**Kick-off: compact air slide table**

An electronics assembler runs several hundred pick-and-place stations and repairs them itself. It wants one small pneumatic slide table to lift or push grippers in all of them. Plan for 3,000 a year.

**Motion.** The stroke is 30 mm, +1/0. The table carries 2 kg, level or upright, at 220 mm/s, and 0.25 kg at 500 mm/s. It also runs evenly at 50 mm/s, and stops at both ends without outside shock absorbers. At 0.5 MPa it gives at least 100 N outward and 75 N inward. Overhanging tools put a static moment of 4.7 N m on it anywhere in the stroke. The load must have no play.

**Conditions.** Stations are clean, dry and guarded, and work two shifts at -10 to 60 °C. Filtered air comes at 0.15 to 0.7 MPa; proof pressure is 1.05 MPa. The unloaded table must start smoothly at 0.15 MPa.

**Fit.** Retracted, it stays within 55 mm wide, 36 mm high and 90 mm long. It often rides on another axis, so it weighs 400 g at most.
- Station: M5 screws 40 mm apart on the centre line, or M4 bolts put through from the load side. 4 mm pins sit beside them, 20 mm off centre. Some stations hold it by the rear instead, with four M4 screws on 20 x 9 mm.
- Load face: four M4 screws on 25 x 35 mm, and two 4 mm pins 35 mm apart on the centre line.
- Front: two M5 screws 38 mm apart.
- Air: two M5 fittings on one side. Optional 4 mm round switches go on the other.
- Leave seats for a stroke adjuster.

**Repair.** The fitters change seals at a bench with hand tools, and must not have to reset the guide afterwards.

**Cost.** This is a middle-priced product: precision is worth paying for, decoration is not.

**Making.** We have machining, grinding and assembly in house. Suppliers cast, forge, mould, extrude, stamp, sinter, heat treat and coat.

The designer's answer:

## What the loads ask for

Lifting by the inward stroke is the hard case. Two kilograms, plus about 0.17 kg of moving parts, weigh 21 N against the 75 N required, so thrust is no problem at 0.5 MPa. At 0.15 MPa the pull is only 25 N before friction, so the least pressure for lifting 2 kg must be found by test before release. The moment, the stops and the 36 mm height shape the design.

## Getting the thrust past the centre line

The station's screws sit on the centre line, and M4 bolts must pass right through there. I put one 12 mm bore on each side, 20 mm apart. The 8 mm wall between them leaves 1.5 mm beside an M5 thread.

- Outward: 2 x π/4 x 12² x 0.5 = 113 N
- Inward, with 6 mm rods: 2 x π/4 x (12² - 6²) x 0.5 = 85 N

| Choice | Alternative | Why it loses |
|---|---|---|
| Two 12 mm bores | One 16 mm bore, the least that gives 100 N | On the centre line it blocks the bolts. Beside them it sits 12 mm off, adds 1.2 N m of yaw, and takes the height from 32 to the full 36 mm |
| Crossed rollers | Guide rods in plain bushes | They need running clearance, which is play at the load |
| Crossed rollers | Recirculating balls | They can be preloaded too, but return channels and end caps take room for endless travel that 30 mm doesn't need |
| Floating rod ends | Rods screwed rigidly to the plate | Two bores and the guide would all set the table's direction, and any error would load the seals |

## A guide without play

A 16 x 8 x 52 mm rail hangs under the body between two 9.5 x 5.6 x 52 mm bars in the table. Each row has ten 2.5 mm rollers, crossed by turns, in 90° grooves. The rows are 17 mm apart.

One bar lies against the table's wall. The other has 0.3 mm behind it, and three set screws push it in until the play is gone. Then its own screws are tightened.

In pitch, only the rollers that lean the right way work. The end roller carries about 4,700 x √2 x 15.3 / 954 = 107 N, where 954 mm² is the sum of the working rollers' squared distances from the middle. With the load hung on the end plate and shared unevenly, I estimate 190 N. On 1.5 mm of flank that is about 1,900 MPa, against the usual static limit of 4,000 MPa for hardened rollers. Rail and bars are therefore tool steel with hardened raceways.

## Keeping the rows between their raceways

A row travels half as far as the table and can creep on part strokes. Plates close both ends of rail and bars. They leave the 35 mm cage 37 mm retracted and 36.5 mm extended, so an end roller's centre stays at least 2.2 mm inside both raceways. The price is a rail that reaches into a window in the end plate.

## Rods that only push and pull

Each rod ends in a spool that sits in an open fork of the end plate. It has 0.2 mm of end play and 0.35 mm to each side.

The rods push 17.7 mm above the two M4 plate screws. At 0.7 MPa, with the full moment on the plate, the joint is pried with (158 x 17.7 + 4,700) / 4.1 + 158 ≈ 2,000 N. The screws clamp with about 2 x 2.1 / (0.2 x 0.004) = 5,200 N.

## Two soft stops

Retracting, a bumper in the end plate meets the body. Extending, a ring on each rod meets its rod cover. With the spools in the middle of their end play there are 30.5 mm between the stops, and the play takes 0.1 mm of it from the table.

The energies are ½ x 2.17 x 0.22² = 0.053 J and ½ x 0.42 x 0.5² = 0.053 J. I estimate that the bumpers allow 0.055 J, so the machine's throttles must be set to suit the load.

## Air, seals and switches

Each M5 port is drilled on through the first bore into the second, so no plugs are needed. The rear port extends and the front one retracts. The ports lie 10 and 50 mm from the rear, clear of the mounting threads at 15 and 55 mm.

Bore mouths open to 13 mm through 20° cones, which spare the O-rings. One piston carries a magnet, beside two grooves for the switches. The unit has no cable of its own.

## Pieces at 3,000 a year

The yearly volume repays extrusion dies, small moulds and blanking tools. The rest is cut from bar.

| Piece | Material | Process | What the process asks |
|---|---|---|---|
| Body, table | 6063-T6 | extruded, machined, hard anodised | constant section; grooves and arches come from the die |
| End plate | 6063-T6 | milled from flat bar, hard anodised | cuts from back and front |
| Rail, guide bars | tool steel O1 | milled, induction hardened, ground | 0.4 mm slits where the wheel runs out |
| Stoppers | stainless 304 | blanked, countersunk | flat, rounded corners |
| Roller cages, head caps | acetal | moulded | lips and grooves that the tool can release |
| Rods, floating bushings | stainless 303 | turned; rods also ground and polished | round, with flats milled on the rods |
| Pistons, seal supports | brass C360 | turned; supports nickel plated | short pieces off the bar |
| Rod covers, magnet holders | 6061-T6 | turned; covers hard anodised | short pieces off the bar |
| Bumpers | TPU | moulded | slides for the end bumper's neck |

Rollers, magnet, seals, O-rings, circlips and screws are bought.

## Building it, and changing seals

1. Screw the bars into the table, one loosely. Hold the rail between them and feed in the filled cages from the rear.
2. Set the preload, tighten the loose bar and close the raceways.
3. Screw the rail to the body from the base.
4. Fit rod covers, seal supports and front circlips. They go first, because a closed 13 mm circlip doesn't clear a rod.
5. Push in pistons and rods from the rear, then head caps and circlips.
6. Fit the end plate with its bushings, and screw the bushings to the rods.

For a seal change the end plate comes off and the pistons leave by the rear. The guide stays together and keeps its setting.

## Check against the brief

| Target | Verdict |
|---|---|
| Stroke 30 +1/0 | 30.4 mm on nominal sizes. Not yet shown within 30 to 31 mm: the tolerances must be added up, and bumper compression tested |
| 2 kg at 220 mm/s, 0.25 kg at 500 mm/s, own stops | To be tested; little energy in hand |
| Even travel at 50 mm/s, start at 0.15 MPa | To be tested |
| 100 N out, 75 N in | 113 and 85 N before seal friction; to be tested |
| 4.7 N m | To be tested; I estimate about 1,900 MPa at the worst roller |
| No play | Across the stroke: preloaded, to be tested. Along it: missed, as the extended table can be drawn out by the forks' 0.2 mm. Before release, springs in the forks must take this up, even under an upright load, and tests with them fitted must show that the spools still float sideways and the table starts at 0.15 MPa. The model doesn't have these springs yet |
| 1.05 MPa proof | Met for strength: 1.05 x 6 / 1.5 = 4.2 MPa in the thinnest bore wall, and 119 N press each head cap on its circlip with 4 MPa. 6063-T6 yields at about 170 MPa, acetal at about 60 MPa. Leaks to be tested |
| -10 to 60 °C, two shifts | To be tested |
| 55 x 36 x 90 mm | Met: 49.8 x 32 x 80 mm |
| 400 g | Met: about 350 g |
| Screw and pin patterns, ports, switches, adjuster seats | Met: station M5 40 mm apart, with 4.2 mm ways for M4 bolts and pins 20 mm off centre; rear M4 on 20 x 9 mm; load M4 on 25 x 35 mm, pins 35 mm apart; front M5 38 mm apart; two M5 ports; 4.2 mm switch grooves; threaded adjuster seats |
| Bench seal change | Met by the layout |
| 3,000 a year | Met by the choice of processes |
| Middle price | Not costed; the cost at 3,000 a year must be worked out before release |

I accept the missing wiper and the thin steel below. The two hazards, sinking and closing, stay open until the assembler confirms the guards:
- The guide has no wiper, so it relies on the clean station.
- There is no end lock: an upright load sinks when the air is off. With the guard open it could trap a fitter's hand, so before any upright use the station's guard must be made to stay locked until the load is at its lower end and the air is let out.
- The end plate closes to within 2 mm of the body with the full pull, so the station's guard must cover the gap.
- A guide bar has only 0.95 mm of steel between raceway slit and stopper thread.

design.py (build123d, millimetres) builds the pieces and their assembly, and ends with product, the parts list, where each made piece names the folder of its shop programs. Its other words: bodies: what moves as one, the first standing still; joins: how the copies of a body hold; joints: a tree, each at 0 in the pose drawn; flexible: thin and springy; stops: copies that meet at the end of a range; couples: gears, screws, belts and cables; order: each copy with the way it comes from, and how far; show: about six seconds of the product at work; stands: false if it is held, hung or bolted down; mounted: what a wall, door or bench holds; planet: wheels on a carrier; carries: the load of its use; yearly: how many are made in a year; spec: the ratings, loads, sizes and flows of such a product; drives: what moves each axis; tools: tool points with their payload. Part 1 of 2:

FILE: design.py
"""Twin-piston air slide table, 12 mm bore and 30 mm stroke, on a crossed roller guide.

It lies on its table, retracted: x across, y along the bores from the body's rear face, z up.
"""
import math

from build123d import *


STROKE, STROKE_BAND = 30, 1  # the longest that this body holds, and its tolerance, all of it plus
TRAVEL = STROKE + STROKE_BAND / 2  # from bumper to bumper
BORE, BORE_PITCH, BORE_Z = 12, 20, 22.5
BORE_X = (-BORE_PITCH / 2, BORE_PITCH / 2)
WORK_MPA, TOP_MPA, PROOF_MPA = 0.5, 0.7, 1.05

# Metric threads: pitch, tap drill, clearance hole, and the countersink at the mouth
PITCH = {2.5: 0.45, 3: 0.5, 4: 0.7, 5: 0.8}
TAP_DRILL = {2.5: 2.05, 3: 2.5, 4: 3.3, 5: 4.2}
CLEAR = {2.5: 2.7, 3: 3.4, 4: 4.5}
MOUTH = {2.5: 2.8, 3: 3.4, 4: 4.5, 5: 5.6}
CHIP_ROOM = 2  # pitches of drilled hole under a blind thread
DRILL_POINT = 140
EDGE = 0.3  # lead-in chamfers
FACE_STOCK = 0.4  # milled off the extruded base and working face
SEAL_ANGLE = 20  # of the seal lead-ins of bores and rods
SEAL_SLOPE = math.tan(math.radians(SEAL_ANGLE))

# Body: an extruded section
BODY_L, BASE_Z, SEAT_Z = 70, 32, 13.5
PORT_SIDE, SWITCH_SIDE, BODY_R, BASE_R = -25, 21.8, 0.4, 1
CHANNEL_W, CHANNEL_FLOOR_W, CHANNEL_WALL, CHANNEL_R = 9.8, 8.4, 2.2, 0.6  # the floor follows the bore
SWITCH_D, SWITCH_X, SWITCH_PITCH, SWITCH_GAP = 4.2, 19.5, 6, 3.5  # grooves for 4 mm round cylinder switches
SEAT_W, RIB_X, RIB_Z = 16.1, 10.4, 12.1  # two ribs locate the rail
ARCH_FOOT, ARCH_CROWN, ARCH_END = (10.6, 14), (13.7, 15.3), 17.1  # arches over the guide bar screws
ARCH_RADII = (0.8, 2.2, 3.5)
SKIRT_X, SKIRT_Z = 20.8, 12.4  # skirts that dip into the table's steps
# Bore mouths for DIN 472 13 x 1 circlips
MOUTH_D, MOUTH_EDGE = 13, 0.2
CLIP_LAND, CLIP_GROOVE_D, CLIP_GROOVE_W, CLIP_T = 2.1, 13.6, 1.1, 1
MOUTH_PLAY = 0.2  # end play of what a circlip holds
SEAL_LEAD_L = (MOUTH_D - BORE) / 2 / SEAL_SLOPE  # one cone from mouth to bore, to ISO 3601-2
# Base
MOUNT_Y, MOUNT_M, MOUNT_MOUTH = (15, 55), 5, 6.2
MOUNT_THREAD = 10
BOLT_SEAT_D, BOLT_SEAT_DEPTH = 8, 4.5  # head room for M4 through bolts
DOWEL_D, DOWEL_SLOT, DOWEL_X = 4, 5, -20  # 4 H9 hole and slot for ISO 2338 pins
DOWEL_DEPTH = 4
RAIL_SCREW_Y, RAIL_SCREW_SEAT_D, RAIL_SCREW_SEAT_DEPTH = (32, 65), 8, 4.6
# Rear face and port side
REAR_HOLE_X, REAR_HOLE_Z, REAR_M = (-20, 0), (18, 27), 4
REAR_THREAD = 6
PORT_Y, PORT_M, PORT_THREAD, PASSAGE_D = (10, 50), 5, 5, 2.5  # M5 x 0.8 ports: rear extends, front retracts
ADJUSTER_Y, ADJUSTER_W, ADJUSTER_DEPTH = 63.5, 10.5, 0.8  # seat of the optional stroke adjuster
ADJUSTER_M, ADJUSTER_THREAD = 4, 5

# Table: an extruded channel
TABLE_Y, TABLE_L, TABLE_W, TABLE_H, TABLE_CHAMFER = 1, 71, 49.6, 13, 2.3
STEP_X, STEP_Z, FLOOR_Z = 21.5, 11.4, 5.7
DATUM_WALL, PRELOAD_WALL = -18.5, 18.8
LAND_X, SEAT_RUN_OUT, SEAT_R = 17.5, 0.3, 4  # ahead of the guide bars the walls stay thick for the plate screws
RELIEF_W, RELIEF_Z = 18, 4.8  # groove that clears the rail
ACCESS_D = 9.5  # holes over the through bolts
WORK_PITCH, WORK_Y, WORK_M = 25, (29, 64), 4  # threads for the load
WORK_DOWEL_DEPTH = 3.5
STOP_BLOCK_Y, STOP_BLOCK_M = (13, 21), 3  # threads for the adjuster's stop block, which stays short of its bracket at full stroke

# End plate
PLATE_Y, PLATE_T, PLATE_Z0, PLATE_Z1, PLATE_CORNER, PLATE_EDGE = TABLE_Y + TABLE_L, 8, 0.5, 29, 0.5, 0.2
FORK_W, FORK_WEB, FORK_SEAT_W = 8.2, 4.5, 11  # open slots for the floating bushings
MARK_X, MARK_DEPTH = -20, 0.7  # V mark on the port side
WINDOW_W, WINDOW_H, WINDOW_Z, WINDOW_R = 18, 10, 9.5, 1.6  # clears the rail's end
TOOL_PITCH, TOOL_Z, TOOL_M = 38, 16.5, 5  # threads for a tool
PLATE_SCREW_PITCH, PLATE_SCREW_Z = 41, 4.8
PLATE_SCREW_SEAT_D, PLATE_SCREW_SEAT_DEPTH, PLATE_SCREW_THREAD = 7.5, 4.5, 8
BUMPER_Z, BUMPER_HOLE, BUMPER_WEB, BUMPER_SEAT_D = 19.5, 4, 3, 6.5
BUMPER_HEAD_D, BUMPER_HEAD, BUMPER_BARB_D, BUMPER_BARB, BUMPER_R = 7.5, PLATE_Y - BODY_L, 5, 2.5, 0.5

# Crossed roller guide
RACE_Z = 8.5
ROLLER_D, ROLLER_L, ROLLER_EDGE, ROLLER_PITCH, ROLLERS = 2.5, 2.4, 0.15, 3.4, 10
RACE_GAP, ROOT_W, ROOT_X = 1, 0.4, 1.8  # gap between rail and bar; relief slit, and its floor from the rollers' centre line
RACE_MOUTH_D = 3.4  # lead-in at both ends of each raceway
VEE = ROLLER_D / math.sqrt(2)  # from the rollers' centre line to the apex of a V
RAIL_Y, RAIL_L, RAIL_W, RAIL_H = 23.5, 52, 16, 8
ROW_X = (RAIL_W + RACE_GAP) / 2
BAR_Y, BAR_W, BAR_H = 8.5, -DATUM_WALL - ROW_X - RACE_GAP / 2, 2 * (RACE_Z - FLOOR_Z)
BAR_L, BAR_SCREW_X, BAR_SCREW_PITCH = 52, 14, 15
BAR_MID = BAR_Y + BAR_L / 2
BAR_SCREW_Y = [BAR_MID + k * BAR_SCREW_PITCH for k in (-1, 0, 1)]
SEAT_END = BAR_Y + BAR_L + SEAT_RUN_OUT
# Stoppers close both ends of the rail and of each bar, so that a row stays between its raceways at any stroke
STOPPER_T, STOPPER_H, STOPPER_R, STOPPER_M, STOPPER_HEAD, STOPPER_SINK = 1.5, 5.2, 0.8, 2.5, 4.7, 4.5
STOPPER_SEAT = STOPPER_T + (STOPPER_HEAD - STOPPER_SINK) / 2  # from the steel to the rim of the screw's head
BAR_STOPPER_W, BAR_STOPPER_X = 7.8, 12.5
RAIL_STOPPER_W, RAIL_STOPPER_PITCH, STOPPER_THREAD = 16.2, 8.4, 5.5
STOPPER_NOTCH_W, STOPPER_NOTCH_H, STOPPER_NOTCH_R = 1.2, 0.9, 0.3  # the rail stopper's lower corners
CAGE_T, CAGE_H, CAGE_END, SPACER_VEE, SPACER_T = 0.8, 5.4, 0.9, 1.6, 2.6
POCKET_L, POCKET_W, POCKET_MOUTH = 2.6, 2.5, 2.3  # along the row, along the roller, and between the lips
CAGE_LIP_X, CAGE_LIP_Z = (0.3, 0.85), (0.1, 0.7)  # foot and tip of a lip beside the roller's axis, and its two ends
CAGE_L = (ROLLERS - 1) * ROLLER_PITCH + POCKET_L + 2 * CAGE_END
CAGE_Y = (BAR_Y + RAIL_Y + RAIL_L) / 2  # midway between the stoppers
ROLLER_Y = [(k - (ROLLERS - 1) / 2) * ROLLER_PITCH for k in range(ROLLERS)]

# Head cap
CAP_Y = CLIP_LAND + CLIP_T
CAP_FLANGE_D, CAP_FLANGE = 12.8, 1
DISH_D, DISH_FLOOR_D, DISH_DEPTH, DISH_R = 10.4, 8, 2.2, 1
DIMPLE_D, DIMPLE_DEPTH, DIMPLE_DRAFT, DIMPLE_R = 6, 1.6, 3, 0.4
CAP_L, CAP_D, CAP_GROOVE_Z, NOSE_D, NOSE_L = 6.2, 11.8, 2.8, 10.6, 0.6
ORING_ID, ORING_CORD, GLAND_D, GLAND_W, GLAND_R = 9.5, 1.5, 9.6, 2, 0.4  # 20% squeeze
CAP_CONE = (CAP_FLANGE_D - CAP_D) / 2 / SEAL_SLOPE  # the flange stops on the lead-in
REAR_MOUTH_DEPTH = CAP_Y + CAP_FLANGE + MOUTH_PLAY - (MOUTH_D - CAP_FLANGE_D) / 2 / SEAL_SLOPE

# Piston and rod
PISTON_Y, PISTON_L, PISTON_D, PISTON_LAND = 10.6, 5, 11.9, 1.8  # the rear land keeps the seal off the air passage
PISTON_GROOVE_D, PISTON_GROOVE_W, PISTON_SEAL_W, SEAL_SQUEEZE = 8, 2, 1.5, 0.3
MAGNET_D, MAGNET_BORE, MAGNET_L = 11, 6.5, 2.5
HOLDER_D, HOLDER_FLANGE, HUB_D, HUB_L, HOLDER_BORE = 11.6, 1.2, 6.3, 2.7, 4.1
CUSHION_D, CUSHION_BORE, CUSHION_L = 9, 5.6, 2  # rod bumper
ROD_NOMINAL, ROD_D, ROD_END_M, ROD_END_THREAD = 6, 5.94, 3, 6  # tapped blind at both ends
ROD_Y = PISTON_Y + PISTON_L + HUB_L + HOLDER_FLANGE
ROD_LEAD_L = 1  # lead-in for the rod seal
SOCKET_D, SOCKET_DEPTH, SPIGOT_D, SPIGOT_IN = 4, 3.5, 3.97, 1.8  # a spigot centres the piston in the rod
STUD_ENGAGED, STUD_THREAD, STUD_TIP = 4.5, 4.9, 0.4  # the piston's stud, in the rod
SPIGOT_END, STUD_END = ROD_Y + SPIGOT_IN - PISTON_Y, ROD_Y + SOCKET_DEPTH + STUD_ENGAGED - PISTON_Y
FLATS_AF, FLATS_L, FLATS_R = 5, 4.5, 5  # for a 5 mm spanner; they run out in a ramp that the rod seal rides up

# Rod cover and seal support
SUPPORT_L, SUPPORT_BORE = 1.6, 6.3
SUPPORT_Y = BODY_L - CLIP_LAND - CLIP_T - SUPPORT_L
COVER_Y = ROD_Y + CUSHION_L + TRAVEL
COVER_L = SUPPORT_Y - COVER_Y
COVER_D, FLANGE_D, COVER_FLANGE, COVER_GROOVE_Z = 11.9, 12.9, 1.5, 3
ROD_SEAL_D, ROD_SEAL_L, ROD_SEAL_ROOM, LIP = 9, 2.2, 2.6, 0.2
COVER_CONE = (FLANGE_D - COVER_D) / 2 / SEAL_SLOPE  # the flange stops on the lead-in
FRONT_MOUTH_DEPTH = BODY_L - SUPPORT_Y + COVER_FLANGE + MOUTH_PLAY - (MOUTH_D - FLANGE_D) / 2 / SEAL_SLOPE

# Floating bushing
BUSH_Y, BUSH_L, BUSH_D = BODY_L, 9, 10
NECK_D, NECK_PLAY, BUSH_PILOT, BUSH_SINK_D = 7.5, 0.2, 1.7, 6.72  # countersink for ISO 10642 M3
NECK_Z, NECK_L = PLATE_Y - BUSH_Y - NECK_PLAY / 2, FORK_WEB + NECK_PLAY
ROD_L = BUSH_Y + BUSH_PILOT - ROD_Y

# Circlip as fitted
CLIP_BORE, CLIP_OFFSET, LUG_D, LUG_HOLE, LUG_CIRCLE, LUG_ANGLE, LUG_R = 11.2, 0.45, 3.4, 1.5, 5, 32, 0.8

# Screws: thread and length
RAIL_SCREW, STOPPER_SCREW = (4, 20), (STOPPER_M, 6)
PLATE_SCREW, BAR_SCREW, SET_SCREW, BUSH_SCREW = (4, 10), (3, 10), (3, 6), (ROD_END_M, 12)

SIDES = (-1, 1)
ON_Z = (Align.CENTER, Align.CENTER, Align.MIN)


def facing(origin, normal):
    """A place on a face, with z pointing out of the metal."""
    return Location(Plane(origin, z_dir=normal))


def rounded_outline(corners):
    """A closed outline through corners (x, y) or (x, y, radius)."""
    with BuildSketch() as outline:
        with BuildLine():
            Polyline([c[:2] for c in corners], close=True)
        make_face()
        for x, y, radius in (c for c in corners if len(c) == 3):
            fillet(outline.vertices().sort_by_distance((x, y, 0))[0], radius)
    return outline.sketch


def half_section(corners):
    """The outline (radius, z) of a round piece, ready to revolve about Z."""
    return Plane.XZ * rounded_outline(corners)


def point_depth(d):
    return d / 2 / math.tan(math.radians(DRILL_POINT / 2))


def tapped_hole(m, thread, through=None, mouth=None):
    """The room of a countersunk thread below z = 0: blind with its drill point, or drilled through."""
    r, core, top = m / 2, TAP_DRILL[m] / 2, (mouth or MOUTH[m]) / 2
    drilled = through or thread + CHIP_ROOM * PITCH[m]
    tip = drilled if through else drilled + point_depth(2 * core)
    rest = [(core, -thread), (core, -drilled)] if drilled > thread else []
    with BuildPart() as room:
        revolve(half_section([(0, 0), (top, 0), (r, r - top), (r, -thread), *rest, (0, -tip)]), Axis.Z)
    return room.part


def dowel_seat(depth, length=DOWEL_D):
    """The room of a chamfered locating hole, or of a slot along y, below z = 0."""
    with BuildPart() as room:
        for size, amount, taper in ((0, depth, 0), (2 * EDGE, EDGE, 45)):
            with BuildSketch():
                if length > DOWEL_D:
                    SlotOverall(length + size, DOWEL_D + size, rotation=90)
                else:
                    Circle((DOWEL_D + size) / 2)
            extrude(amount=-amount, taper=taper)
    return room.part


def bore_mouth(depth):
    """The room of a bore's mouth below z = 0: circlip groove and seal lead-in."""
    r, groove = MOUTH_D / 2, CLIP_GROOVE_D / 2
    with BuildPart() as room:
        revolve(half_section([
            (0, 0), (r + MOUTH_EDGE, 0), (r, -MOUTH_EDGE), (r, -CLIP_LAND), (groove, -CLIP_LAND),
            (groove, -CLIP_LAND - CLIP_GROOVE_W), (r, -CLIP_LAND - CLIP_GROOVE_W), (r, -depth),
            (BORE / 2, -depth - SEAL_LEAD_L), (0, -depth - SEAL_LEAD_L)]), Axis.Z)
    return room.part


def body_section(stock=0):
    """The body's section in (x, z), before its base is faced; stock stays in the rail seat and the bores."""
    underside = [(SEAT_W / 2 - stock, SEAT_Z - stock), (SEAT_W / 2 - stock, RIB_Z), (RIB_X, RIB_Z, BODY_R), (*ARCH_FOOT, ARCH_RADII[0]),
                 (*ARCH_CROWN, ARCH_RADII[1]), (ARCH_END, SKIRT_Z, ARCH_RADII[2]), (SKIRT_X, SKIRT_Z, BODY_R), (SKIRT_X, SEAT_Z, BODY_R)]
    floor_r, top = BORE / 2 + CHANNEL_WALL, BASE_Z + FACE_STOCK
    floor_z = BORE_Z + math.sqrt(floor_r ** 2 - (CHANNEL_FLOOR_W / 2) ** 2)
    with BuildSketch() as section:
        add(rounded_outline([
            *[(-x, *rest) for x, *rest in reversed(underside)], *underside,
            (SWITCH_SIDE, SEAT_Z, BODY_R), (SWITCH_SIDE, top, BASE_R), (PORT_SIDE, top, BASE_R), (PORT_SIDE, SEAT_Z, BODY_R)]))
        for x in BORE_X:  # channels in the base
            with BuildLine():
                floor = RadiusArc((x - CHANNEL_FLOOR_W / 2, floor_z), (x + CHANNEL_FLOOR_W / 2, floor_z), floor_r)
                Polyline(floor @ 1, (x + CHANNEL_W / 2, top), (x - CHANNEL_W / 2, top), floor @ 0)
            make_face(mode=Mode.SUBTRACT)
        fillet([v for v in section.vertices() if abs(v.Y - floor_z) < 0.01], CHANNEL_R)
        fillet([v for v in section.vertices() if abs(v.Y - top) < 0.01 and abs(v.X) < BORE_PITCH], BASE_R)
        with Locations((SWITCH_X, BORE_Z)), GridLocations(0, SWITCH_PITCH, 1, 2):  # switch grooves
            Circle(SWITCH_D / 2, mode=Mode.SUBTRACT)
            Rectangle(SWITCH_D, SWITCH_GAP, align=(Align.MIN, Align.CENTER), mode=Mode.SUBTRACT)
        fillet([v for v in section.vertices() if abs(v.X - SWITCH_SIDE) < 0.01 and abs(v.Y - BORE_Z) < SWITCH_PITCH], BODY_R)
        with Locations([(x, BORE_Z) for x in BORE_X]):
            Circle(BORE / 2 - stock, mode=Mode.SUBTRACT)
    return section.sketch


def make_body():
    with BuildPart() as body:
        extrude(Plane.XZ * body_section(), BODY_L, dir=(0, 1, 0))
        split(bisect_by=Plane.XY.offset(BASE_Z), keep=Keep.BOTTOM)  # the faced base
        # Rear face: mouths for the head caps, and four mounting threads
        with Locations([facing((x, 0, BORE_Z), (0, -1, 0)) for x in BORE_X]):
            add(bore_mouth(REAR_MOUTH_DEPTH), mode=Mode.SUBTRACT)
        with Locations([facing((x, 0, z), (0, -1, 0)) for x in REAR_HOLE_X for z in REAR_HOLE_Z]):
            add(tapped_hole(REAR_M, REAR_THREAD), mode=Mode.SUBTRACT)
        # Front face: mouths for the rod covers
        with Locations([facing((x, BODY_L, BORE_Z), (0, 1, 0)) for x in BORE_X]):
            add(bore_mouth(FRONT_MOUTH_DEPTH), mode=Mode.SUBTRACT)
        # Base: mounting threads, rail screw seats, locating slot and hole
        with Locations([(0, y, BASE_Z) for y in MOUNT_Y]):
            add(tapped_hole(MOUNT_M, MOUNT_THREAD, BASE_Z - SEAT_Z, MOUNT_MOUTH), mode=Mode.SUBTRACT)
        with Locations([(0, y, BASE_Z) for y in RAIL_SCREW_Y]):
            CounterBoreHole(CLEAR[RAIL_SCREW[0]] / 2, RAIL_SCREW_SEAT_D / 2, RAIL_SCREW_SEAT_DEPTH)
            CounterSinkHole(RAIL_SCREW_SEAT_D / 2, RAIL_SCREW_SEAT_D / 2 + EDGE, 2 * EDGE, 90)
        for y, length in zip(MOUNT_Y, (DOWEL_SLOT, DOWEL_D)):
            with Locations((DOWEL_X, y, BASE_Z)):
                add(dowel_seat(DOWEL_DEPTH, length), mode=Mode.SUBTRACT)
        # Rail seat: head room for through bolts
        with Locations([(0, y, SEAT_Z) for y in MOUNT_Y]):
            Cylinder(BOLT_SEAT_D / 2, BOLT_SEAT_DEPTH, align=ON_Z, mode=Mode.SUBTRACT)
        # Ports, each with a passage through the first bore into the second
        with Locations([facing((PORT_SIDE, y, BORE_Z), (-1, 0, 0)) for y in PORT_Y]):
            add(tapped_hole(PORT_M, PORT_THREAD), mode=Mode.SUBTRACT)
            Hole(PASSAGE_D / 2, BORE_X[1] - PORT_SIDE)
        # Adjuster seat
        with Locations((PORT_SIDE, ADJUSTER_Y, BORE_Z)):
            Box(2 * ADJUSTER_DEPTH, ADJUSTER_W, BASE_Z, mode=Mode.SUBTRACT)
        with Locations([facing((PORT_SIDE + ADJUSTER_DEPTH, ADJUSTER_Y, z), (-1, 0, 0)) for z in REAR_HOLE_Z]):
            add(tapped_hole(ADJUSTER_M, ADJUSTER_THREAD), mode=Mode.SUBTRACT)
    return body.part


def table_section(stock=0):
    """The table's section in (x, z), before its working face is milled; stock stays on the channel's floor and walls."""
    half, floor, slope = TABLE_W / 2, FLOOR_Z + stock, FLOOR_Z + stock - RELIEF_Z
    side = [(half - TABLE_CHAMFER - FACE_STOCK, -FACE_STOCK, BODY_R), (half, TABLE_CHAMFER, BODY_R), (half, TABLE_H, BODY_R), (STEP_X, TABLE_H), (STEP_X, STEP_Z),
            (LAND_X - stock, STEP_Z), (LAND_X - stock, floor), (RELIEF_W / 2 + stock, floor), (RELIEF_W / 2 + stock - slope, RELIEF_Z)]
    return rounded_outline(side + [(-x, *rest) for x, *rest in reversed(side)])


def make_table():
    with BuildPart() as table:
        extrude(Plane.XZ.offset(-TABLE_Y) * table_section(), TABLE_L, dir=(0, 1, 0))
        split(bisect_by=Plane.XY, keep=Keep.TOP)  # the milled working face
        with BuildSketch(Plane.XY.offset(FLOOR_Z)):  # seats of the guide bars
            add(rounded_outline([(DATUM_WALL, 0), (PRELOAD_WALL, 0), (PRELOAD_WALL, SEAT_END + SEAT_R, SEAT_R), (DATUM_WALL, SEAT_END + SEAT_R, SEAT_R)]))
        extrude(amount=TABLE_H, mode=Mode.SUBTRACT)
        with Locations([facing((0, y, z), (0, 0, way)) for y in MOUNT_Y for z, way in ((0, -1), (RELIEF_Z, 1))]):
            CounterSinkHole(ACCESS_D / 2, ACCESS_D / 2 + EDGE, RELIEF_Z, 90)
        # Working face: load threads, locating slot and hole, guide bar threads
        with Locations([facing((s * WORK_PITCH / 2, y, 0), (0, 0, -1)) for s in SIDES for y in WORK_Y]):
            add(tapped_hole(WORK_M, FLOOR_Z, FLOOR_Z), mode=Mode.SUBTRACT)
        for y, length in zip(WORK_Y, (DOWEL_SLOT, DOWEL_D)):
            with Locations(Location((0, y, 0), (180, 0, 0))):
                add(dowel_seat(WORK_DOWEL_DEPTH, length), mode=Mode.SUBTRACT)
        with Locations([(s * BAR_SCREW_X, y, FLOOR_Z) for s in SIDES for y in BAR_SCREW_Y]):
            add(tapped_hole(BAR_SCREW[0], FLOOR_Z, FLOOR_Z), mode=Mode.SUBTRACT)
        # Walls: threads for the preload screws and the stop block
        with Locations([facing((TABLE_W / 2, y, RACE_Z), (1, 0, 0)) for y in BAR_SCREW_Y]):
            add(tapped_hole(SET_SCREW[0], TABLE_W / 2 - PRELOAD_WALL, TABLE_W / 2 - PRELOAD_WALL), mode=Mode.SUBTRACT)
        with Locations([facing((-TABLE_W / 2, y, RACE_Z), (-1, 0, 0)) for y in STOP_BLOCK_Y]):
            add(tapped_hole(STOP_BLOCK_M, TABLE_W / 2 + DATUM_WALL, TABLE_W / 2 + DATUM_WALL), mode=Mode.SUBTRACT)
        # Front end: threads for the end plate
        with Locations([facing((s * PLATE_SCREW_PITCH / 2, PLATE_Y, PLATE_SCREW_Z), (0, 1, 0)) for s in SIDES]):
            add(tapped_hole(PLATE_SCREW[0], PLATE_SCREW_THREAD), mode=Mode.SUBTRACT)
    return table.part


def plate_outline():
    """Corners of the end plate in (x, z), anticlockwise; its lower chamfers carry on the table's."""
    half = TABLE_W / 2
    side = [(half - TABLE_CHAMFER + PLATE_Z0, PLATE_Z0), (half, TABLE_CHAMFER), (half, PLATE_Z1 - PLATE_CORNER), (half - PLATE_CORNER, PLATE_Z1)]
    return side + [(-x, z) for x, z in reversed(side)]


def make_end_plate():
    """The face toward the body lies at y = 0."""
    with BuildPart() as plate:
        extrude(Plane.XZ * rounded_outline(plate_outline()), PLATE_T, dir=(0, 1, 0))
        chamfer(plate.faces().filter_by(Axis.Y).edges(), PLATE_EDGE)
        for width, y in ((FORK_W, 0), (FORK_SEAT_W, FORK_WEB)):  # forks for the bushings
            with BuildSketch(Plane.XZ.offset(-y)):
                with Locations([(x, (BORE_Z + BASE_Z) / 2) for x in BORE_X]):
                    SlotCenterToCenter(BASE_Z - BORE_Z, width, rotation=90)
            extrude(amount=-PLATE_T, mode=Mode.SUBTRACT)
        mouths = [e for e in plate.edges().filter_by(Axis.Y).group_by(Axis.Z)[-1] if abs(abs(abs(e.center().X) - BORE_PITCH / 2) - FORK_W / 2) < 0.01]
        chamfer(mouths, PLATE_CORNER)
        with BuildSketch(Plane.XZ):
            with Locations((MARK_X, PLATE_Z1)):
                RegularPolygon(MARK_DEPTH, 4)
            with Locations((0, WINDOW_Z)):
                RectangleRounded(WINDOW_W, WINDOW_H, WINDOW_R)
        extrude(amount=-PLATE_T, mode=Mode.SUBTRACT)
        # Front face: broken edges round forks and window, plate screws, tool threads and the bumper's seat
        with BuildSketch(Plane.XZ.offset(-PLATE_T)):
            with Locations([(x, (BORE_Z + BASE_Z) / 2) for x in BORE_X]):
                SlotCenterToCenter(BASE_Z - BORE_Z, FORK_SEAT_W + 2 * PLATE_EDGE, rotation=90)
            with Locations((0, WINDOW_Z)):
                RectangleRounded(WINDOW_W + 2 * PLATE_EDGE, WINDOW_H + 2 * PLATE_EDGE, WINDOW_R + PLATE_EDGE)
        extrude(amount=PLATE_EDGE, taper=45, mode=Mode.SUBTRACT)
        with Locations([facing((s * PLATE_SCREW_PITCH / 2, PLATE_T, PLATE_SCREW_Z), (0, 1, 0)) for s in SIDES]):
            CounterBoreHole(CLEAR[PLATE_SCREW[0]] / 2, PLATE_SCREW_SEAT_D / 2, PLATE_SCREW_SEAT_DEPTH)
            CounterSinkHole(PLATE_SCREW_SEAT_D / 2, PLATE_SCREW_SEAT_D / 2 + PLATE_EDGE, 2 * PLATE_EDGE, 90)
        with Locations([facing((s * TOOL_PITCH / 2, PLATE_T, TOOL_Z), (0, 1, 0)) for s in SIDES]):
            add(tapped_hole(TOOL_M, PLATE_T, PLATE_T), mode=Mode.SUBTRACT)
        with Locations(facing((0, PLATE_T, BUMPER_Z), (0, 1, 0))):
            CounterBoreHole(BUMPER_HOLE / 2, BUMPER_SEAT_D / 2, PLATE_T - BUMPER_WEB)
            CounterSinkHole(BUMPER_SEAT_D / 2, BUMPER_SEAT_D / 2 + EDGE, 2 * EDGE, 90)
        with Locations(facing((0, 0, BUMPER_Z), (0, -1, 0))):
            CounterSinkHole(BUMPER_HOLE / 2, BUMPER_HOLE / 2 + EDGE, BUMPER_WEB, 90)
    return plate.part


def raceway():
    """The square room of a roller row in (x, z), with a slit at both roots in which the grinding wheel runs out."""
    with BuildSketch() as room:
        RegularPolygon(VEE, 4)
        Rectangle(2 * ROOT_X, ROOT_W)
    return room.sketch


def raceway_mouth():
    """The room of a raceway's lead-in below z = 0."""
    with BuildPart() as room:
        revolve(half_section([(0, 0), (RACE_MOUTH_D / 2, 0), (0, -RACE_MOUTH_D / 2)]), Axis.Z)
    return room.part


def make_rail():
    """The origin lies on the rear end, level with the raceways."""
    top = SEAT_Z - RACE_Z
    with BuildPart() as rail:
        with BuildSketch(Plane.XZ) as section:
            with Locations((0, top - RAIL_H / 2)):
                Rectangle(RAIL_W, RAIL_H)
            chamfer(section.vertices(), EDGE)
            with GridLocations(2 * ROW_X, 0, 2, 1):
                add(raceway(), mode=Mode.SUBTRACT)
        extrude(amount=-RAIL_L)
        with Locations([(0, y - RAIL_Y, top) for y in RAIL_SCREW_Y]):
            add(tapped_hole(RAIL_SCREW[0], RAIL_H, RAIL_H), mode=Mode.SUBTRACT)
        with Locations((0, MOUNT_Y[1] - RAIL_Y, top)):  # lets a through bolt's head pass
            CounterSinkHole(BOLT_SEAT_D / 2, BOLT_SEAT_D / 2 + EDGE, RAIL_H, 90)
        for y, way in zip((0, RAIL_L), SIDES):
            with Locations([facing((s * RAIL_STOPPER_PITCH / 2, y, 0), (0, way, 0)) for s in SIDES]):
                add(tapped_hole(STOPPER_M, STOPPER_THREAD), mode=Mode.SUBTRACT)
            with Locations([facing((s * ROW_X, y, 0), (0, way, 0)) for s in SIDES]):
                add(raceway_mouth(), mode=Mode.SUBTRACT)
    return rail.part


def make_guide_bar():
    """The origin lies midway on the rollers' centre line. Both ends are alike, so one bar serves both sides."""
    with BuildPart() as bar:
        with BuildSketch(Plane.XZ) as section:
            with Locations(((RACE_GAP + BAR_W) / 2, 0)):
                Rectangle(BAR_W, BAR_H)
            chamfer(section.vertices().group_by(Axis.X)[-1], EDGE)
            add(raceway(), mode=Mode.SUBTRACT)
        extrude(amount=BAR_L / 2, both=True)
        with Locations([(BAR_SCREW_X - ROW_X, y - BAR_MID, BAR_H / 2) for y in BAR_SCREW_Y]):
            Hole(CLEAR[BAR_SCREW[0]] / 2)
        with Locations([facing((BAR_STOPPER_X - ROW_X, s * BAR_L / 2, 0), (0, s, 0)) for s in SIDES]):
            add(tapped_hole(STOPPER_M, STOPPER_THREAD), mode=Mode.SUBTRACT)
        with Locations([facing((0, s * BAR_L / 2, 0), (0, s, 0)) for s in SIDES]):
            add(raceway_mouth(), mode=Mode.SUBTRACT)
    return bar.part


def bar_stopper_outline():
    return [(sx * BAR_STOPPER_W / 2, sy * STOPPER_H / 2, STOPPER_R) for sx, sy in ((-1, -1), (1, -1), (1, 1), (-1, 1))]


def rail_stopper_outline():
    """The notched edge, toward +y, faces the table."""
    x, y, r = RAIL_STOPPER_W / 2, STOPPER_H / 2, STOPPER_NOTCH_R
    side = [(x, -y, STOPPER_R), (x, y - STOPPER_NOTCH_H, r), (x - STOPPER_NOTCH_W, y - STOPPER_NOTCH_H, r), (x - STOPPER_NOTCH_W, y, r)]
    return side + [(-x, *rest) for x, *rest in reversed(side)]


def stopper(corners, holes):
    with BuildPart() as plate:
        extrude(rounded_outline(corners), STOPPER_T, dir=(0, 0, 1))
        with Locations([(x, 0, STOPPER_T) for x in holes]):
            CounterSinkHole(CLEAR[STOPPER_M] / 2, STOPPER_SINK / 2, counter_sink_angle=90)
    return plate.part


def make_bar_stopper():
    return stopper(bar_stopper_outline(), [0])


def make_rail_stopper():
    return stopper(rail_stopper_outline(), [s * RAIL_STOPPER_PITCH / 2 for s in SIDES])


def roller_pocket():
    """The room of a roller whose axis leans toward +x. The pocket's slanted ends hold it endwise, and four lips close over its flanks.

    The lips of one side lie above the middle and those of the other below it, so that none is an undercut in the mould.
    """
    low, high = CAGE_LIP_Z
    foot, tip = (low - x for x in CAGE_LIP_X)
    with BuildPart() as lips:
        with BuildSketch(Plane.XY.offset(low)):
            Polygon((foot, POCKET_L / 2), (-SPACER_T, POCKET_L / 2), (-SPACER_T, POCKET_MOUTH / 2), (tip, POCKET_MOUTH / 2), align=None)
        extrude(amount=(high - low) * math.sqrt(2), dir=(1, 0, 1))
        mirror(about=Plane.XZ)
    with BuildPart() as room:
        Box(CAGE_H, POCKET_L, POCKET_W, rotation=(0, 45, 0))
        with Locations(Rotation(0, 0, 0), Rotation(0, 180, 0)):
            add(lips.part, mode=Mode.SUBTRACT)
    return room.part


def pocket_places():
    """Every second pocket is turned round, which crosses the rollers."""
    return [Location((0, y, 0), (0, 0, 180 * k)) for k, y in enumerate(ROLLER_Y)]


def make_roller_cage():
    """Resin spacers that ride in the V-grooves, joined by two strips in the gap. The rollers snap in between them."""
    with BuildPart() as cage:
        with BuildSketch(Plane.XZ):
            RegularPolygon(SPACER_VEE, 4)
            Rectangle(SPACER_T, CAGE_H, mode=Mode.INTERSECT)
            Rectangle(CAGE_T, CAGE_H)
        extrude(amount=CAGE_L / 2, both=True)
        with Locations(pocket_places()):
            add(roller_pocket(), mode=Mode.SUBTRACT)
    return cage.part


def make_piston_rod():
    """From the piston's end along z."""
    r, socket, flat = ROD_D / 2, SOCKET_D / 2, FLATS_AF / 2
    with BuildPart() as rod:
        revolve(half_section([
            (0, SOCKET_DEPTH), (socket, SOCKET_DEPTH), (socket, MOUTH_EDGE), (socket + MOUTH_EDGE, 0), (r - MOUTH_EDGE, 0), (r, MOUTH_EDGE),
            (r, ROD_L - ROD_LEAD_L), (r - ROD_LEAD_L * SEAL_SLOPE, ROD_L), (0, ROD_L)]), Axis.Z)
        with Locations(facing((0, 0, SOCKET_DEPTH), (0, 0, -1)), facing((0, 0, ROD_L), (0, 0, 1))):
            add(tapped_hole(ROD_END_M, ROD_END_THREAD), mode=Mode.SUBTRACT)
        with BuildSketch(Plane.XZ):  # spanner flats
            with Locations([(s * (flat + FLATS_R), ROD_L) for s in SIDES]):
                SlotCenterToCenter(2 * FLATS_L, 2 * FLATS_R, rotation=90)
        extrude(amount=r, both=True, mode=Mode.SUBTRACT)
    return rod.part


def make_piston():
    """Solid, so that no air passes it; its spigot centres it in the rod, and its stud draws the magnet holder up."""
    with BuildPart() as piston:
        Cylinder(PISTON_D / 2, PISTON_L, align=ON_Z)
        chamfer(piston.edges().filter_by(GeomType.CIRCLE), EDGE)
        with BuildSketch(Plane.XZ):  # seal groove
            with Locations((PISTON_GROOVE_D / 2, PISTON_LAND)):
                Rectangle(PISTON_D, PISTON_GROOVE_W, align=Align.MIN)
        revolve(axis=Axis.Z, mode=Mode.SUBTRACT)
        Cylinder(SPIGOT_D / 2, SPIGOT_END, align=ON_Z)
        chamfer(piston.faces().sort_by(Axis.Z)[-1].edges(), MOUTH_EDGE)
        Cylinder(ROD_END_M / 2, STUD_END, align=ON_Z)
        chamfer(piston.faces().sort_by(Axis.Z)[-1].edges(), STUD_TIP)
    return piston.part


def make_magnet_holder():
    with BuildPart() as holder:
        Cylinder(HUB_D / 2, HUB_L, align=ON_Z)
        with Locations((0, 0, HUB_L)):
            Cylinder(HOLDER_D / 2, HOLDER_FLANGE, align=ON_Z)
        chamfer(holder.faces().sort_by(Axis.Z)[0].edges(), EDGE)
        with Locations(Rotation(180, 0, 0)):  # the countersink clears the root of the piston's spigot
            CounterSinkHole(HOLDER_BORE / 2, HOLDER_BORE / 2 + EDGE, counter_sink_angle=90)
    return holder.part


def make_rod_bumper():
    with BuildPart() as ring:
        Cylinder(CUSHION_D / 2, CUSHION_L, align=ON_Z)
        Hole(CUSHION_BORE / 2)
    return ring.part


def make_rod_cover():
    """From its nose in the bore along z."""
    r, gland, flange, room = COVER_D / 2, GLAND_D / 2, FLANGE_D / 2, ROD_SEAL_D / 2
    with BuildPart() as cover:
        revolve(half_section([
            (ROD_NOMINAL / 2 + EDGE, 0), (NOSE_D / 2, 0), (r, NOSE_L),
            (r, COVER_GROOVE_Z), (gland, COVER_GROOVE_Z), (gland, COVER_GROOVE_Z + GLAND_W), (r, COVER_GROOVE_Z + GLAND_W),
            (r, COVER_L - COVER_FLANGE - COVER_CONE), (flange, COVER_L - COVER_FLANGE), (flange, COVER_L - MOUTH_EDGE), (flange - MOUTH_EDGE, COVER_L),
            (room + EDGE, COVER_L), (room, COVER_L - EDGE), (room, COVER_L - ROD_SEAL_ROOM),
            (ROD_NOMINAL / 2, COVER_L - ROD_SEAL_ROOM), (ROD_NOMINAL / 2, EDGE)]), Axis.Z)
    return cover.part


def make_seal_support():
    with BuildPart() as support:
        Cylinder(FLANGE_D / 2, SUPPORT_L, align=ON_Z)
        chamfer(support.faces().sort_by(Axis.Z)[0].edges(), EDGE)
        with Locations(Rotation(180, 0, 0)):
            CounterSinkHole(SUPPORT_BORE / 2, SUPPORT_BORE / 2 + MOUTH_EDGE, counter_sink_angle=90)
    return support.part


def make_head_cap():
    """From its dished outer face along z."""
    r, gland, flange, dimple = CAP_D / 2, GLAND_D / 2, CAP_FLANGE_D / 2, DISH_DEPTH + DIMPLE_DEPTH
    draft = DIMPLE_DEPTH * math.tan(math.radians(DIMPLE_DRAFT))
    with BuildPart() as cap:
        revolve(half_section([
            (0, dimple), (DIMPLE_D / 2 - draft, dimple, DIMPLE_R), (DIMPLE_D / 2, DISH_DEPTH), (DISH_FLOOR_D / 2, DISH_DEPTH, DISH_R), (DISH_D / 2, 0, EDGE),
            (flange, 0), (flange, CAP_FLANGE), (r, CAP_FLANGE + CAP_CONE),
            (r, CAP_GROOVE_Z), (gland, CAP_GROOVE_Z, GLAND_R), (gland, CAP_GROOVE_Z + GLAND_W, GLAND_R), (r, CAP_GROOVE_Z + GLAND_W),
            (r, CAP_L - NOSE_L), (NOSE_D / 2, CAP_L), (0, CAP_L)]), Axis.Z)
    return cap.part


def make_floating_bushing():
    """From the rod's side along z."""
    with BuildPart() as bushing:
        Cylinder(BUSH_D / 2, BUSH_L, align=ON_Z)
        chamfer(bushing.edges().filter_by(GeomType.CIRCLE), EDGE)
        with BuildSketch(Plane.XZ):  # neck
            with Locations((NECK_D / 2, NECK_Z)):
                Rectangle(BUSH_D, NECK_L, align=Align.MIN)
        revolve(axis=Axis.Z, mode=Mode.SUBTRACT)
        with Locations((0, 0, BUSH_L)):
            CounterSinkHole(CLEAR[ROD_END_M] / 2, BUSH_SINK_D / 2, counter_sink_angle=90)
        Cylinder(ROD_NOMINAL / 2, BUSH_PILOT, align=ON_Z, mode=Mode.SUBTRACT)  # pilot for the rod's end
        chamfer(bushing.faces().sort_by(Axis.Z)[0].inner_wires()[0].edges(), MOUTH_EDGE)
    return bushing.part


def make_end_bumper():
    """The head lies below z = 0; the barb snaps behind the end plate's web."""
    stem, tip = BUMPER_HOLE / 2, BUMPER_WEB + BUMPER_BARB
    with BuildPart() as bumper:
        revolve(half_section([
            (0, -BUMPER_HEAD), (BUMPER_HEAD_D / 2, -BUMPER_HEAD, BUMPER_R), (BUMPER_HEAD_D / 2, 0), (stem, 0), (stem, BUMPER_WEB),
            (BUMPER_BARB_D / 2, BUMPER_WEB), (BUMPER_BARB_D / 2, BUMPER_WEB + BUMPER_R), (stem - EDGE, tip, BUMPER_R), (0, tip)]), Axis.Z)
    return bumper.part


# Bought parts

def make_roller():
    with BuildPart() as roller:
        Cylinder(ROLLER_D / 2, ROLLER_L)
        chamfer(roller.edges().filter_by(GeomType.CIRCLE), ROLLER_EDGE)
    return roller.part


def make_magnet():
    with BuildPart() as magnet:
        Cylinder(MAGNET_D / 2, MAGNET_L, align=ON_Z)
        Hole(MAGNET_BORE / 2)
    return magnet.part


def make_o_ring():
    with BuildPart() as ring:
        Torus((ORING_ID + ORING_CORD) / 2, ORING_CORD / 2)
    return ring.part


def make_piston_seal():
    """Drawn free: the bore squeezes it."""
    inner, outer = PISTON_GROOVE_D / 2 - 0.05, BORE / 2 + SEAL_SQUEEZE
    with BuildPart() as seal:
        with BuildSketch(Plane.XZ):
            with Locations(((inner + outer) / 2, 0)):
                SlotOverall(outer - inner, PISTON_SEAL_W)
        revolve(axis=Axis.Z)
    return seal.part


def make_rod_seal():
    """A U-cup drawn free, with its lips at z = 0."""
    inner, outer, lip_t = ROD_NOMINAL / 2, ROD_SEAL_D / 2, 0.5
    with BuildPart() as seal:
        revolve(half_section([
            (inner - LIP, 0), (inner - LIP + lip_t, 0), ((inner + outer) / 2, ROD_SEAL_L * 0.7, 0.15), (outer + LIP - lip_t, 0), (outer + LIP, 0),
            (outer, ROD_SEAL_L / 2), (outer, ROD_SEAL_L), (inner, ROD_SEAL_L), (inner, ROD_SEAL_L / 2)]), Axis.Z)
    return seal.part


def make_circlip():
    """The gap points along +y."""
    outer = CLIP_GROOVE_D / 2
    lug_x, lug_y = (LUG_CIRCLE * f(math.radians(LUG_ANGLE)) for f in (math.sin, math.cos))
    with BuildPart() as clip:
        with BuildSketch() as ring:
            Circle(outer)
            with Locations((0, CLIP_OFFSET)):
                Circle(CLIP_BORE / 2, mode=Mode.SUBTRACT)
            with Locations((0, outer)):
                Rectangle(2 * lug_x, outer, mode=Mode.SUBTRACT)
            with Locations((-lug_x, lug_y), (lug_x, lug_y)):
                Circle(LUG_D / 2)
            fillet([v for v in ring.vertices() if abs((Vector(v) - (0, CLIP_OFFSET)).length - CLIP_BORE / 2) < 0.01 and lug_y / 2 < v.Y < lug_y], LUG_R)
            with Locations((-lug_x, lug_y), (lug_x, lug_y)):
                Circle(LUG_HOLE / 2, mode=Mode.SUBTRACT)
        extrude(amount=CLIP_T)
    return clip.part


def screw(m, length, head, key, socket_depth):
    """A shank down to -length under a head given as (radius, z) corners, with a hexagon socket."""
    top, tip = head[-1][1], 0.12 * m
    with BuildPart() as bolt:
        revolve(half_section([(0, -length), (m / 2 - tip, -length), (m / 2, tip - length), *head, (0, top)]), Axis.Z)
        if key:
            with BuildSketch(Plane.XY.offset(top)):
                RegularPolygon(key / 2, 6, major_radius=False)
            extrude(amount=-socket_depth, mode=Mode.SUBTRACT)
    return bolt.part


def cap_screw(m, length):
    r, key = 3.5, 3  # ISO 4762 M4
    return screw(m, length, [(m / 2, 0), (r, 0), (r, 0.9 * m), (0.9 * r, m)], key, 0.55 * m)


def make_rail_screw():
    return cap_screw(*RAIL_SCREW)


def make_plate_screw():
    return cap_screw(*PLATE_SCREW)


def make_bar_screw():
    """A button head, which runs under the body's arch."""
    r, height, rim, crown = 2.85, 1.65, 0.25, 1.2  # ISO 7380 M3
    return screw(*BAR_SCREW, [(BAR_SCREW[0] / 2, 0), (r, 0), (r, rim), (0.9 * r, 0.4 * height), (crown, height)], 2, 1.1)


def make_preload_screw():
    return screw(*SET_SCREW, [(SET_SCREW[0] / 2, 0)], 1.5, 2)


def make_bushing_screw():
    m = BUSH_SCREW[0]
    return screw(*BUSH_SCREW, [(m / 2, (m - BUSH_SINK_D) / 2), (BUSH_SINK_D / 2, 0)], 2, 1.3)


def make_stopper_screw():
    rim, recess, wing = 0.15, 1.45, 0.6
    with BuildPart() as cross:
        with BuildSketch(Plane.XY.offset(rim)):
            Rectangle(2 * recess, wing)
            Rectangle(wing, 2 * recess)
            RegularPolygon(wing * 1.5, 4)
        extrude(amount=-recess)
        with Locations((0, 0, rim - recess)):
            Cone(wing, recess, recess, align=ON_Z, mode=Mode.INTERSECT)
    with BuildPart() as bolt:
        add(screw(*STOPPER_SCREW, [(STOPPER_M / 2, (STOPPER_M - STOPPER_HEAD) / 2), (STOPPER_HEAD / 2, 0), (STOPPER_HEAD / 2, rim)], 0, 0))
        add(cross.part, mode=Mode.SUBTRACT)
    return bolt.part


def forward(x, y, z=BORE_Z):
    """A place whose z points to the front."""
    return Location((x, y, z), (-90, 0, 0))


def rearward(x, y, z):
    return Location((x, y, z), (90, 0, 180))

if __name__ == "__main__":
    guide_bar, cage, roller = make_guide_bar(), make_roller_cage(), make_roller()
    bar_stopper, rail_stopper = make_bar_stopper(), make_rail_stopper()
    rod, piston, holder, rod_bumper = make_piston_rod(), make_piston(), make_magnet_holder(), make_rod_bumper()
    cover, support, cap, bushing = make_rod_cover(), make_seal_support(), make_head_cap(), make_floating_bushing()
    o_ring, piston_seal, rod_seal, circlip = make_o_ring(), make_piston_seal(), make_rod_seal(), make_circlip()
    rail_screw, plate_screw, bar_screw = make_rail_screw(), make_plate_screw(), make_bar_screw()
    preload_screw, bushing_screw, stopper_screw = make_preload_screw(), make_bushing_screw(), make_stopper_screw()
    assembly = Compound(children=[
        Location() * make_body(),  # Body-1
        Location((0, RAIL_Y, RACE_Z)) * make_rail(),  # Rail-1
        *[Location((0, y, BASE_Z - RAIL_SCREW_SEAT_DEPTH)) * rail_screw for y in RAIL_SCREW_Y],  # Rail screw
        forward(0, RAIL_Y + RAIL_L, RACE_Z) * rail_stopper,  # Rail stopper-1
        rearward(0, RAIL_Y, RACE_Z) * rail_stopper,  # Rail stopper-2
        *[forward(s * RAIL_STOPPER_PITCH / 2, RAIL_Y + RAIL_L + STOPPER_SEAT, RACE_Z) * stopper_screw for s in SIDES],  # Stopper screw
        *[rearward(s * RAIL_STOPPER_PITCH / 2, RAIL_Y - STOPPER_SEAT, RACE_Z) * stopper_screw for s in SIDES],  # Stopper screw
        *[forward(x, CAP_Y) * cap for x in BORE_X],  # Head cap
        *[forward(x, COVER_Y) * cover for x in BORE_X],  # Rod cover
        *[forward(x, y + GLAND_W / 2) * o_ring for y in (CAP_Y + CAP_GROOVE_Z, COVER_Y + COVER_GROOVE_Z) for x in BORE_X],  # O-ring
        *[forward(x, SUPPORT_Y - ROD_SEAL_L) * rod_seal for x in BORE_X],  # Rod seal
        *[forward(x, SUPPORT_Y) * support for x in BORE_X],  # Seal support
        *[forward(x, y) * circlip for y in (CLIP_LAND, SUPPORT_Y + SUPPORT_L) for x in BORE_X],  # Circlip
        Location() * make_table(),  # Table-1
        *[Location((s * ROW_X, BAR_MID, RACE_Z), (0, 0, 90 - 90 * s)) * guide_bar for s in SIDES],  # Guide bar
        *[Location((s * BAR_SCREW_X, y, FLOOR_Z + BAR_H)) * bar_screw for s in SIDES for y in BAR_SCREW_Y],  # Bar screw
        *[Location((SET_SCREW[1] - DATUM_WALL, y, RACE_Z), (0, 90, 0)) * preload_screw for y in BAR_SCREW_Y],  # Preload screw
        *[rearward(s * BAR_STOPPER_X, BAR_Y, RACE_Z) * bar_stopper for s in SIDES],  # Bar stopper
        *[forward(s * BAR_STOPPER_X, BAR_Y + BAR_L, RACE_Z) * bar_stopper for s in SIDES],  # Bar stopper
        *[rearward(s * BAR_STOPPER_X, BAR_Y - STOPPER_SEAT, RACE_Z) * stopper_screw for s in SIDES],  # Stopper screw
        *[forward(s * BAR_STOPPER_X, BAR_Y + BAR_L + STOPPER_SEAT, RACE_Z) * stopper_screw for s in SIDES],  # Stopper screw
        *[Location((s * ROW_X, CAGE_Y, RACE_Z)) * cage for s in SIDES],  # Roller cage
        *[Location((s * ROW_X, CAGE_Y + y, RACE_Z), (0, 45 * (-1) ** k, 0)) * roller for s in SIDES for k, y in enumerate(ROLLER_Y)],  # Roller
        Location((0, PLATE_Y, 0)) * make_end_plate(),  # End plate-1
        *[forward(s * PLATE_SCREW_PITCH / 2, PLATE_Y + PLATE_T - PLATE_SCREW_SEAT_DEPTH, PLATE_SCREW_Z) * plate_screw for s in SIDES],  # Plate screw
        forward(0, PLATE_Y, BUMPER_Z) * make_end_bumper(),  # End bumper-1
        *[forward(x, ROD_Y) * rod for x in BORE_X],  # Piston rod
        *[forward(x, PISTON_Y) * piston for x in BORE_X],  # Piston
        *[forward(x, PISTON_Y + PISTON_LAND + PISTON_GROOVE_W / 2) * piston_seal for x in BORE_X],  # Piston seal
        *[forward(x, PISTON_Y + PISTON_L) * holder for x in BORE_X],  # Magnet holder
        forward(BORE_X[1], PISTON_Y + PISTON_L + HUB_L - MAGNET_L) * make_magnet(),  # Magnet-1
        *[forward(x, ROD_Y) * rod_bumper for x in BORE_X],  # Rod bumper
        *[forward(x, BUSH_Y) * bushing for x in BORE_X],  # Floating bushing
        *[forward(x, BUSH_Y + BUSH_L) * bushing_screw for x in BORE_X],  # Bushing screw
    ])


def copies(name, first, last=None):
    """Names of the copies first to last, or 1 to first."""
    return [f"{name}-{k}" for k in (range(first, last + 1) if last else range(1, first + 1))]


def thread(male, m, z0, z1):
    return {"male": male, "d": m, "pitch": PITCH[m], "from": [0, 0, z0], "to": [0, 0, z1]}


def put(names, way=None, travel=None, **how):
    return {"put": names, **({"from": way, "travel": travel} if way else {}), **how}


FRONT, REAR, UP, DOWN, RIGHT = [0, 1, 0], [0, -1, 0], [0, 0, 1], [0, 0, -1], [1, 0, 0]
PUSH_AREA = len(BORE_X) * math.pi / 4 * BORE ** 2
PULL_AREA = PUSH_AREA - len(BORE_X) * math.pi / 4 * ROD_NOMINAL ** 2
PAYLOAD_KG, MOMENT_NM = 2, 4.7
ROWS = {"left row": copies("Roller", ROLLERS), "right row": copies("Roller", ROLLERS + 1, 2 * ROLLERS)}
# Each roller: its copy, its row, its side, its place in the cage, and which way its axis leans
ROLLING = [(copy, row, s, y, (-1) ** k) for row, s in zip(ROWS, SIDES) for k, (copy, y) in enumerate(zip(ROWS[row], ROLLER_Y))]

product = {
    "name": "Twin-piston air slide table 12 x 30",
    "yearly": 3000,
    "pieces": {
        "Body": {"folder": "body", "material": "aluminium 6063-T6", "finish": "aluminium"},
        "Table": {"folder": "table", "material": "aluminium 6063-T6", "finish": "aluminium"},
        "End plate": {"folder": "end_plate", "material": "aluminium 6063-T6", "finish": "aluminium"},
        "Rail": {"folder": "rail", "material": "tool steel O1", "finish": "blackened steel"},
        "Guide bar": {"folder": "guide_bar", "material": "tool steel O1", "finish": "steel"},
        "Bar stopper": {"folder": "bar_stopper", "material": "stainless steel 304", "finish": "stainless steel"},
        "Rail stopper": {"folder": "rail_stopper", "material": "stainless steel 304", "finish": "stainless steel"},
        "Roller cage": {"folder": "roller_cage", "material": "acetal (POM)", "finish": "white plastic"},
        "Piston rod": {"folder": "piston_rod", "material": "stainless steel 303", "finish": "stainless steel",
                       "threads": [thread(False, ROD_END_M, SOCKET_DEPTH, SOCKET_DEPTH + ROD_END_THREAD), thread(False, ROD_END_M, ROD_L, ROD_L - ROD_END_THREAD)]},
        "Piston": {"folder": "piston", "material": "brass C360", "finish": "brass", "threads": [thread(True, ROD_END_M, STUD_END, STUD_END - STUD_THREAD)]},
        "Magnet holder": {"folder": "magnet_holder", "material": "aluminium 6061-T6", "finish": "aluminium"},
        "Rod bumper": {"folder": "rod_bumper", "material": "TPU", "finish": "#d8cf9e plastic"},
        "Rod cover": {"folder": "rod_cover", "material": "aluminium 6061-T6", "finish": "aluminium"},
        "Seal support": {"folder": "seal_support", "material": "brass C360", "finish": "nickel"},
        "Head cap": {"folder": "head_cap", "material": "acetal (POM)", "finish": "#b3a88c plastic"},
        "Floating bushing": {"folder": "floating_bushing", "material": "stainless steel 303", "finish": "stainless steel"},
        "End bumper": {"folder": "end_bumper", "material": "TPU", "finish": "#d5e0e0 plastic"},
        "Roller": {"bought": "cylindrical bearing roller 2.5 x 2.4, graded, 62 HRC", "material": "bearing steel 100Cr6", "finish": "steel"},
        "Magnet": {"bought": "NdFeB ring magnet 11 x 6.5 x 2.5, axial", "finish": "nickel", "grams": 1.2},
        "O-ring": {"bought": "ORING 9.5x1.5", "material": "rubber NBR", "finish": "black rubber"},
        "Piston seal": {"bought": "pneumatic piston seal NBR 12 x 8 x 1.5, double-acting", "material": "rubber NBR", "finish": "black rubber"},
        "Rod seal": {"bought": "pneumatic U-cup rod seal NBR 6 x 9 x 2.2", "material": "rubber NBR", "finish": "black rubber"},
        "Circlip": {"bought": "internal circlip DIN 472 13 x 1", "material": "spring steel", "finish": "blackened steel", "flexible": True},
        "Rail screw": {"bought": "ISO4762 M4x20", "finish": "nickel"},
        "Plate screw": {"bought": "ISO4762 M4x10", "finish": "nickel"},
        "Bar screw": {"bought": "ISO7380 M3x10", "finish": "nickel"},
        "Preload screw": {"bought": "ISO4026 M3x6", "finish": "nickel"},
        "Bushing screw": {"bought": "ISO10642 M3x12", "finish": "nickel"},
        "Stopper screw": {"bought": "countersunk cross-recess screw ISO 7046 M2.5 x 6", "material": "stainless steel 304", "finish": "stainless steel",
                          "threads": [thread(True, STOPPER_M, (STOPPER_M - STOPPER_HEAD) / 2, -STOPPER_SCREW[1])]},
    },
    "bodies": {
        "body": ["Body-1"],
        "table": ["Table-1", "End plate-1", "End bumper-1", "Magnet-1", *copies("Bar screw", 6), *copies("Preload screw", 3),
                  *copies("Bar stopper", 4), *copies("Stopper screw", 5, 8),
                  *[c for name in ("Guide bar", "Plate screw", "Piston rod", "Piston", "Piston seal", "Magnet holder",
                                   "Rod bumper", "Floating bushing", "Bushing screw") for c in copies(name, 2)]],
        "left row": ["Roller cage-1"],
        "right row": ["Roller cage-2"],
        **{copy.lower(): [copy] for copy, *_ in ROLLING},
    },
    "joins": [["End bumper-1", "End plate-1", "snap"], ["Rod bumper-1", "Piston rod-1", "press"], ["Rod bumper-2", "Piston rod-2", "press"]],
    "joints": [
        {"name": "slide", "type": "slide", "on": "body", "moves": "table", "at": [0, CAGE_Y, RACE_Z], "axis": FRONT, "range": [0, TRAVEL]},
        *[{"name": row, "type": "slide", "on": "body", "moves": row, "at": [s * ROW_X, CAGE_Y, RACE_Z], "axis": FRONT, "range": [0, TRAVEL / 2]}
          for row, s in zip(ROWS, SIDES)],
        *[{"name": copy.lower(), "type": "hinge", "on": row, "moves": copy.lower(), "at": [s * ROW_X, CAGE_Y + y, RACE_Z],
           "axis": [lean * math.sqrt(0.5), 0, math.sqrt(0.5)]} for copy, row, s, y, lean in ROLLING],
    ],
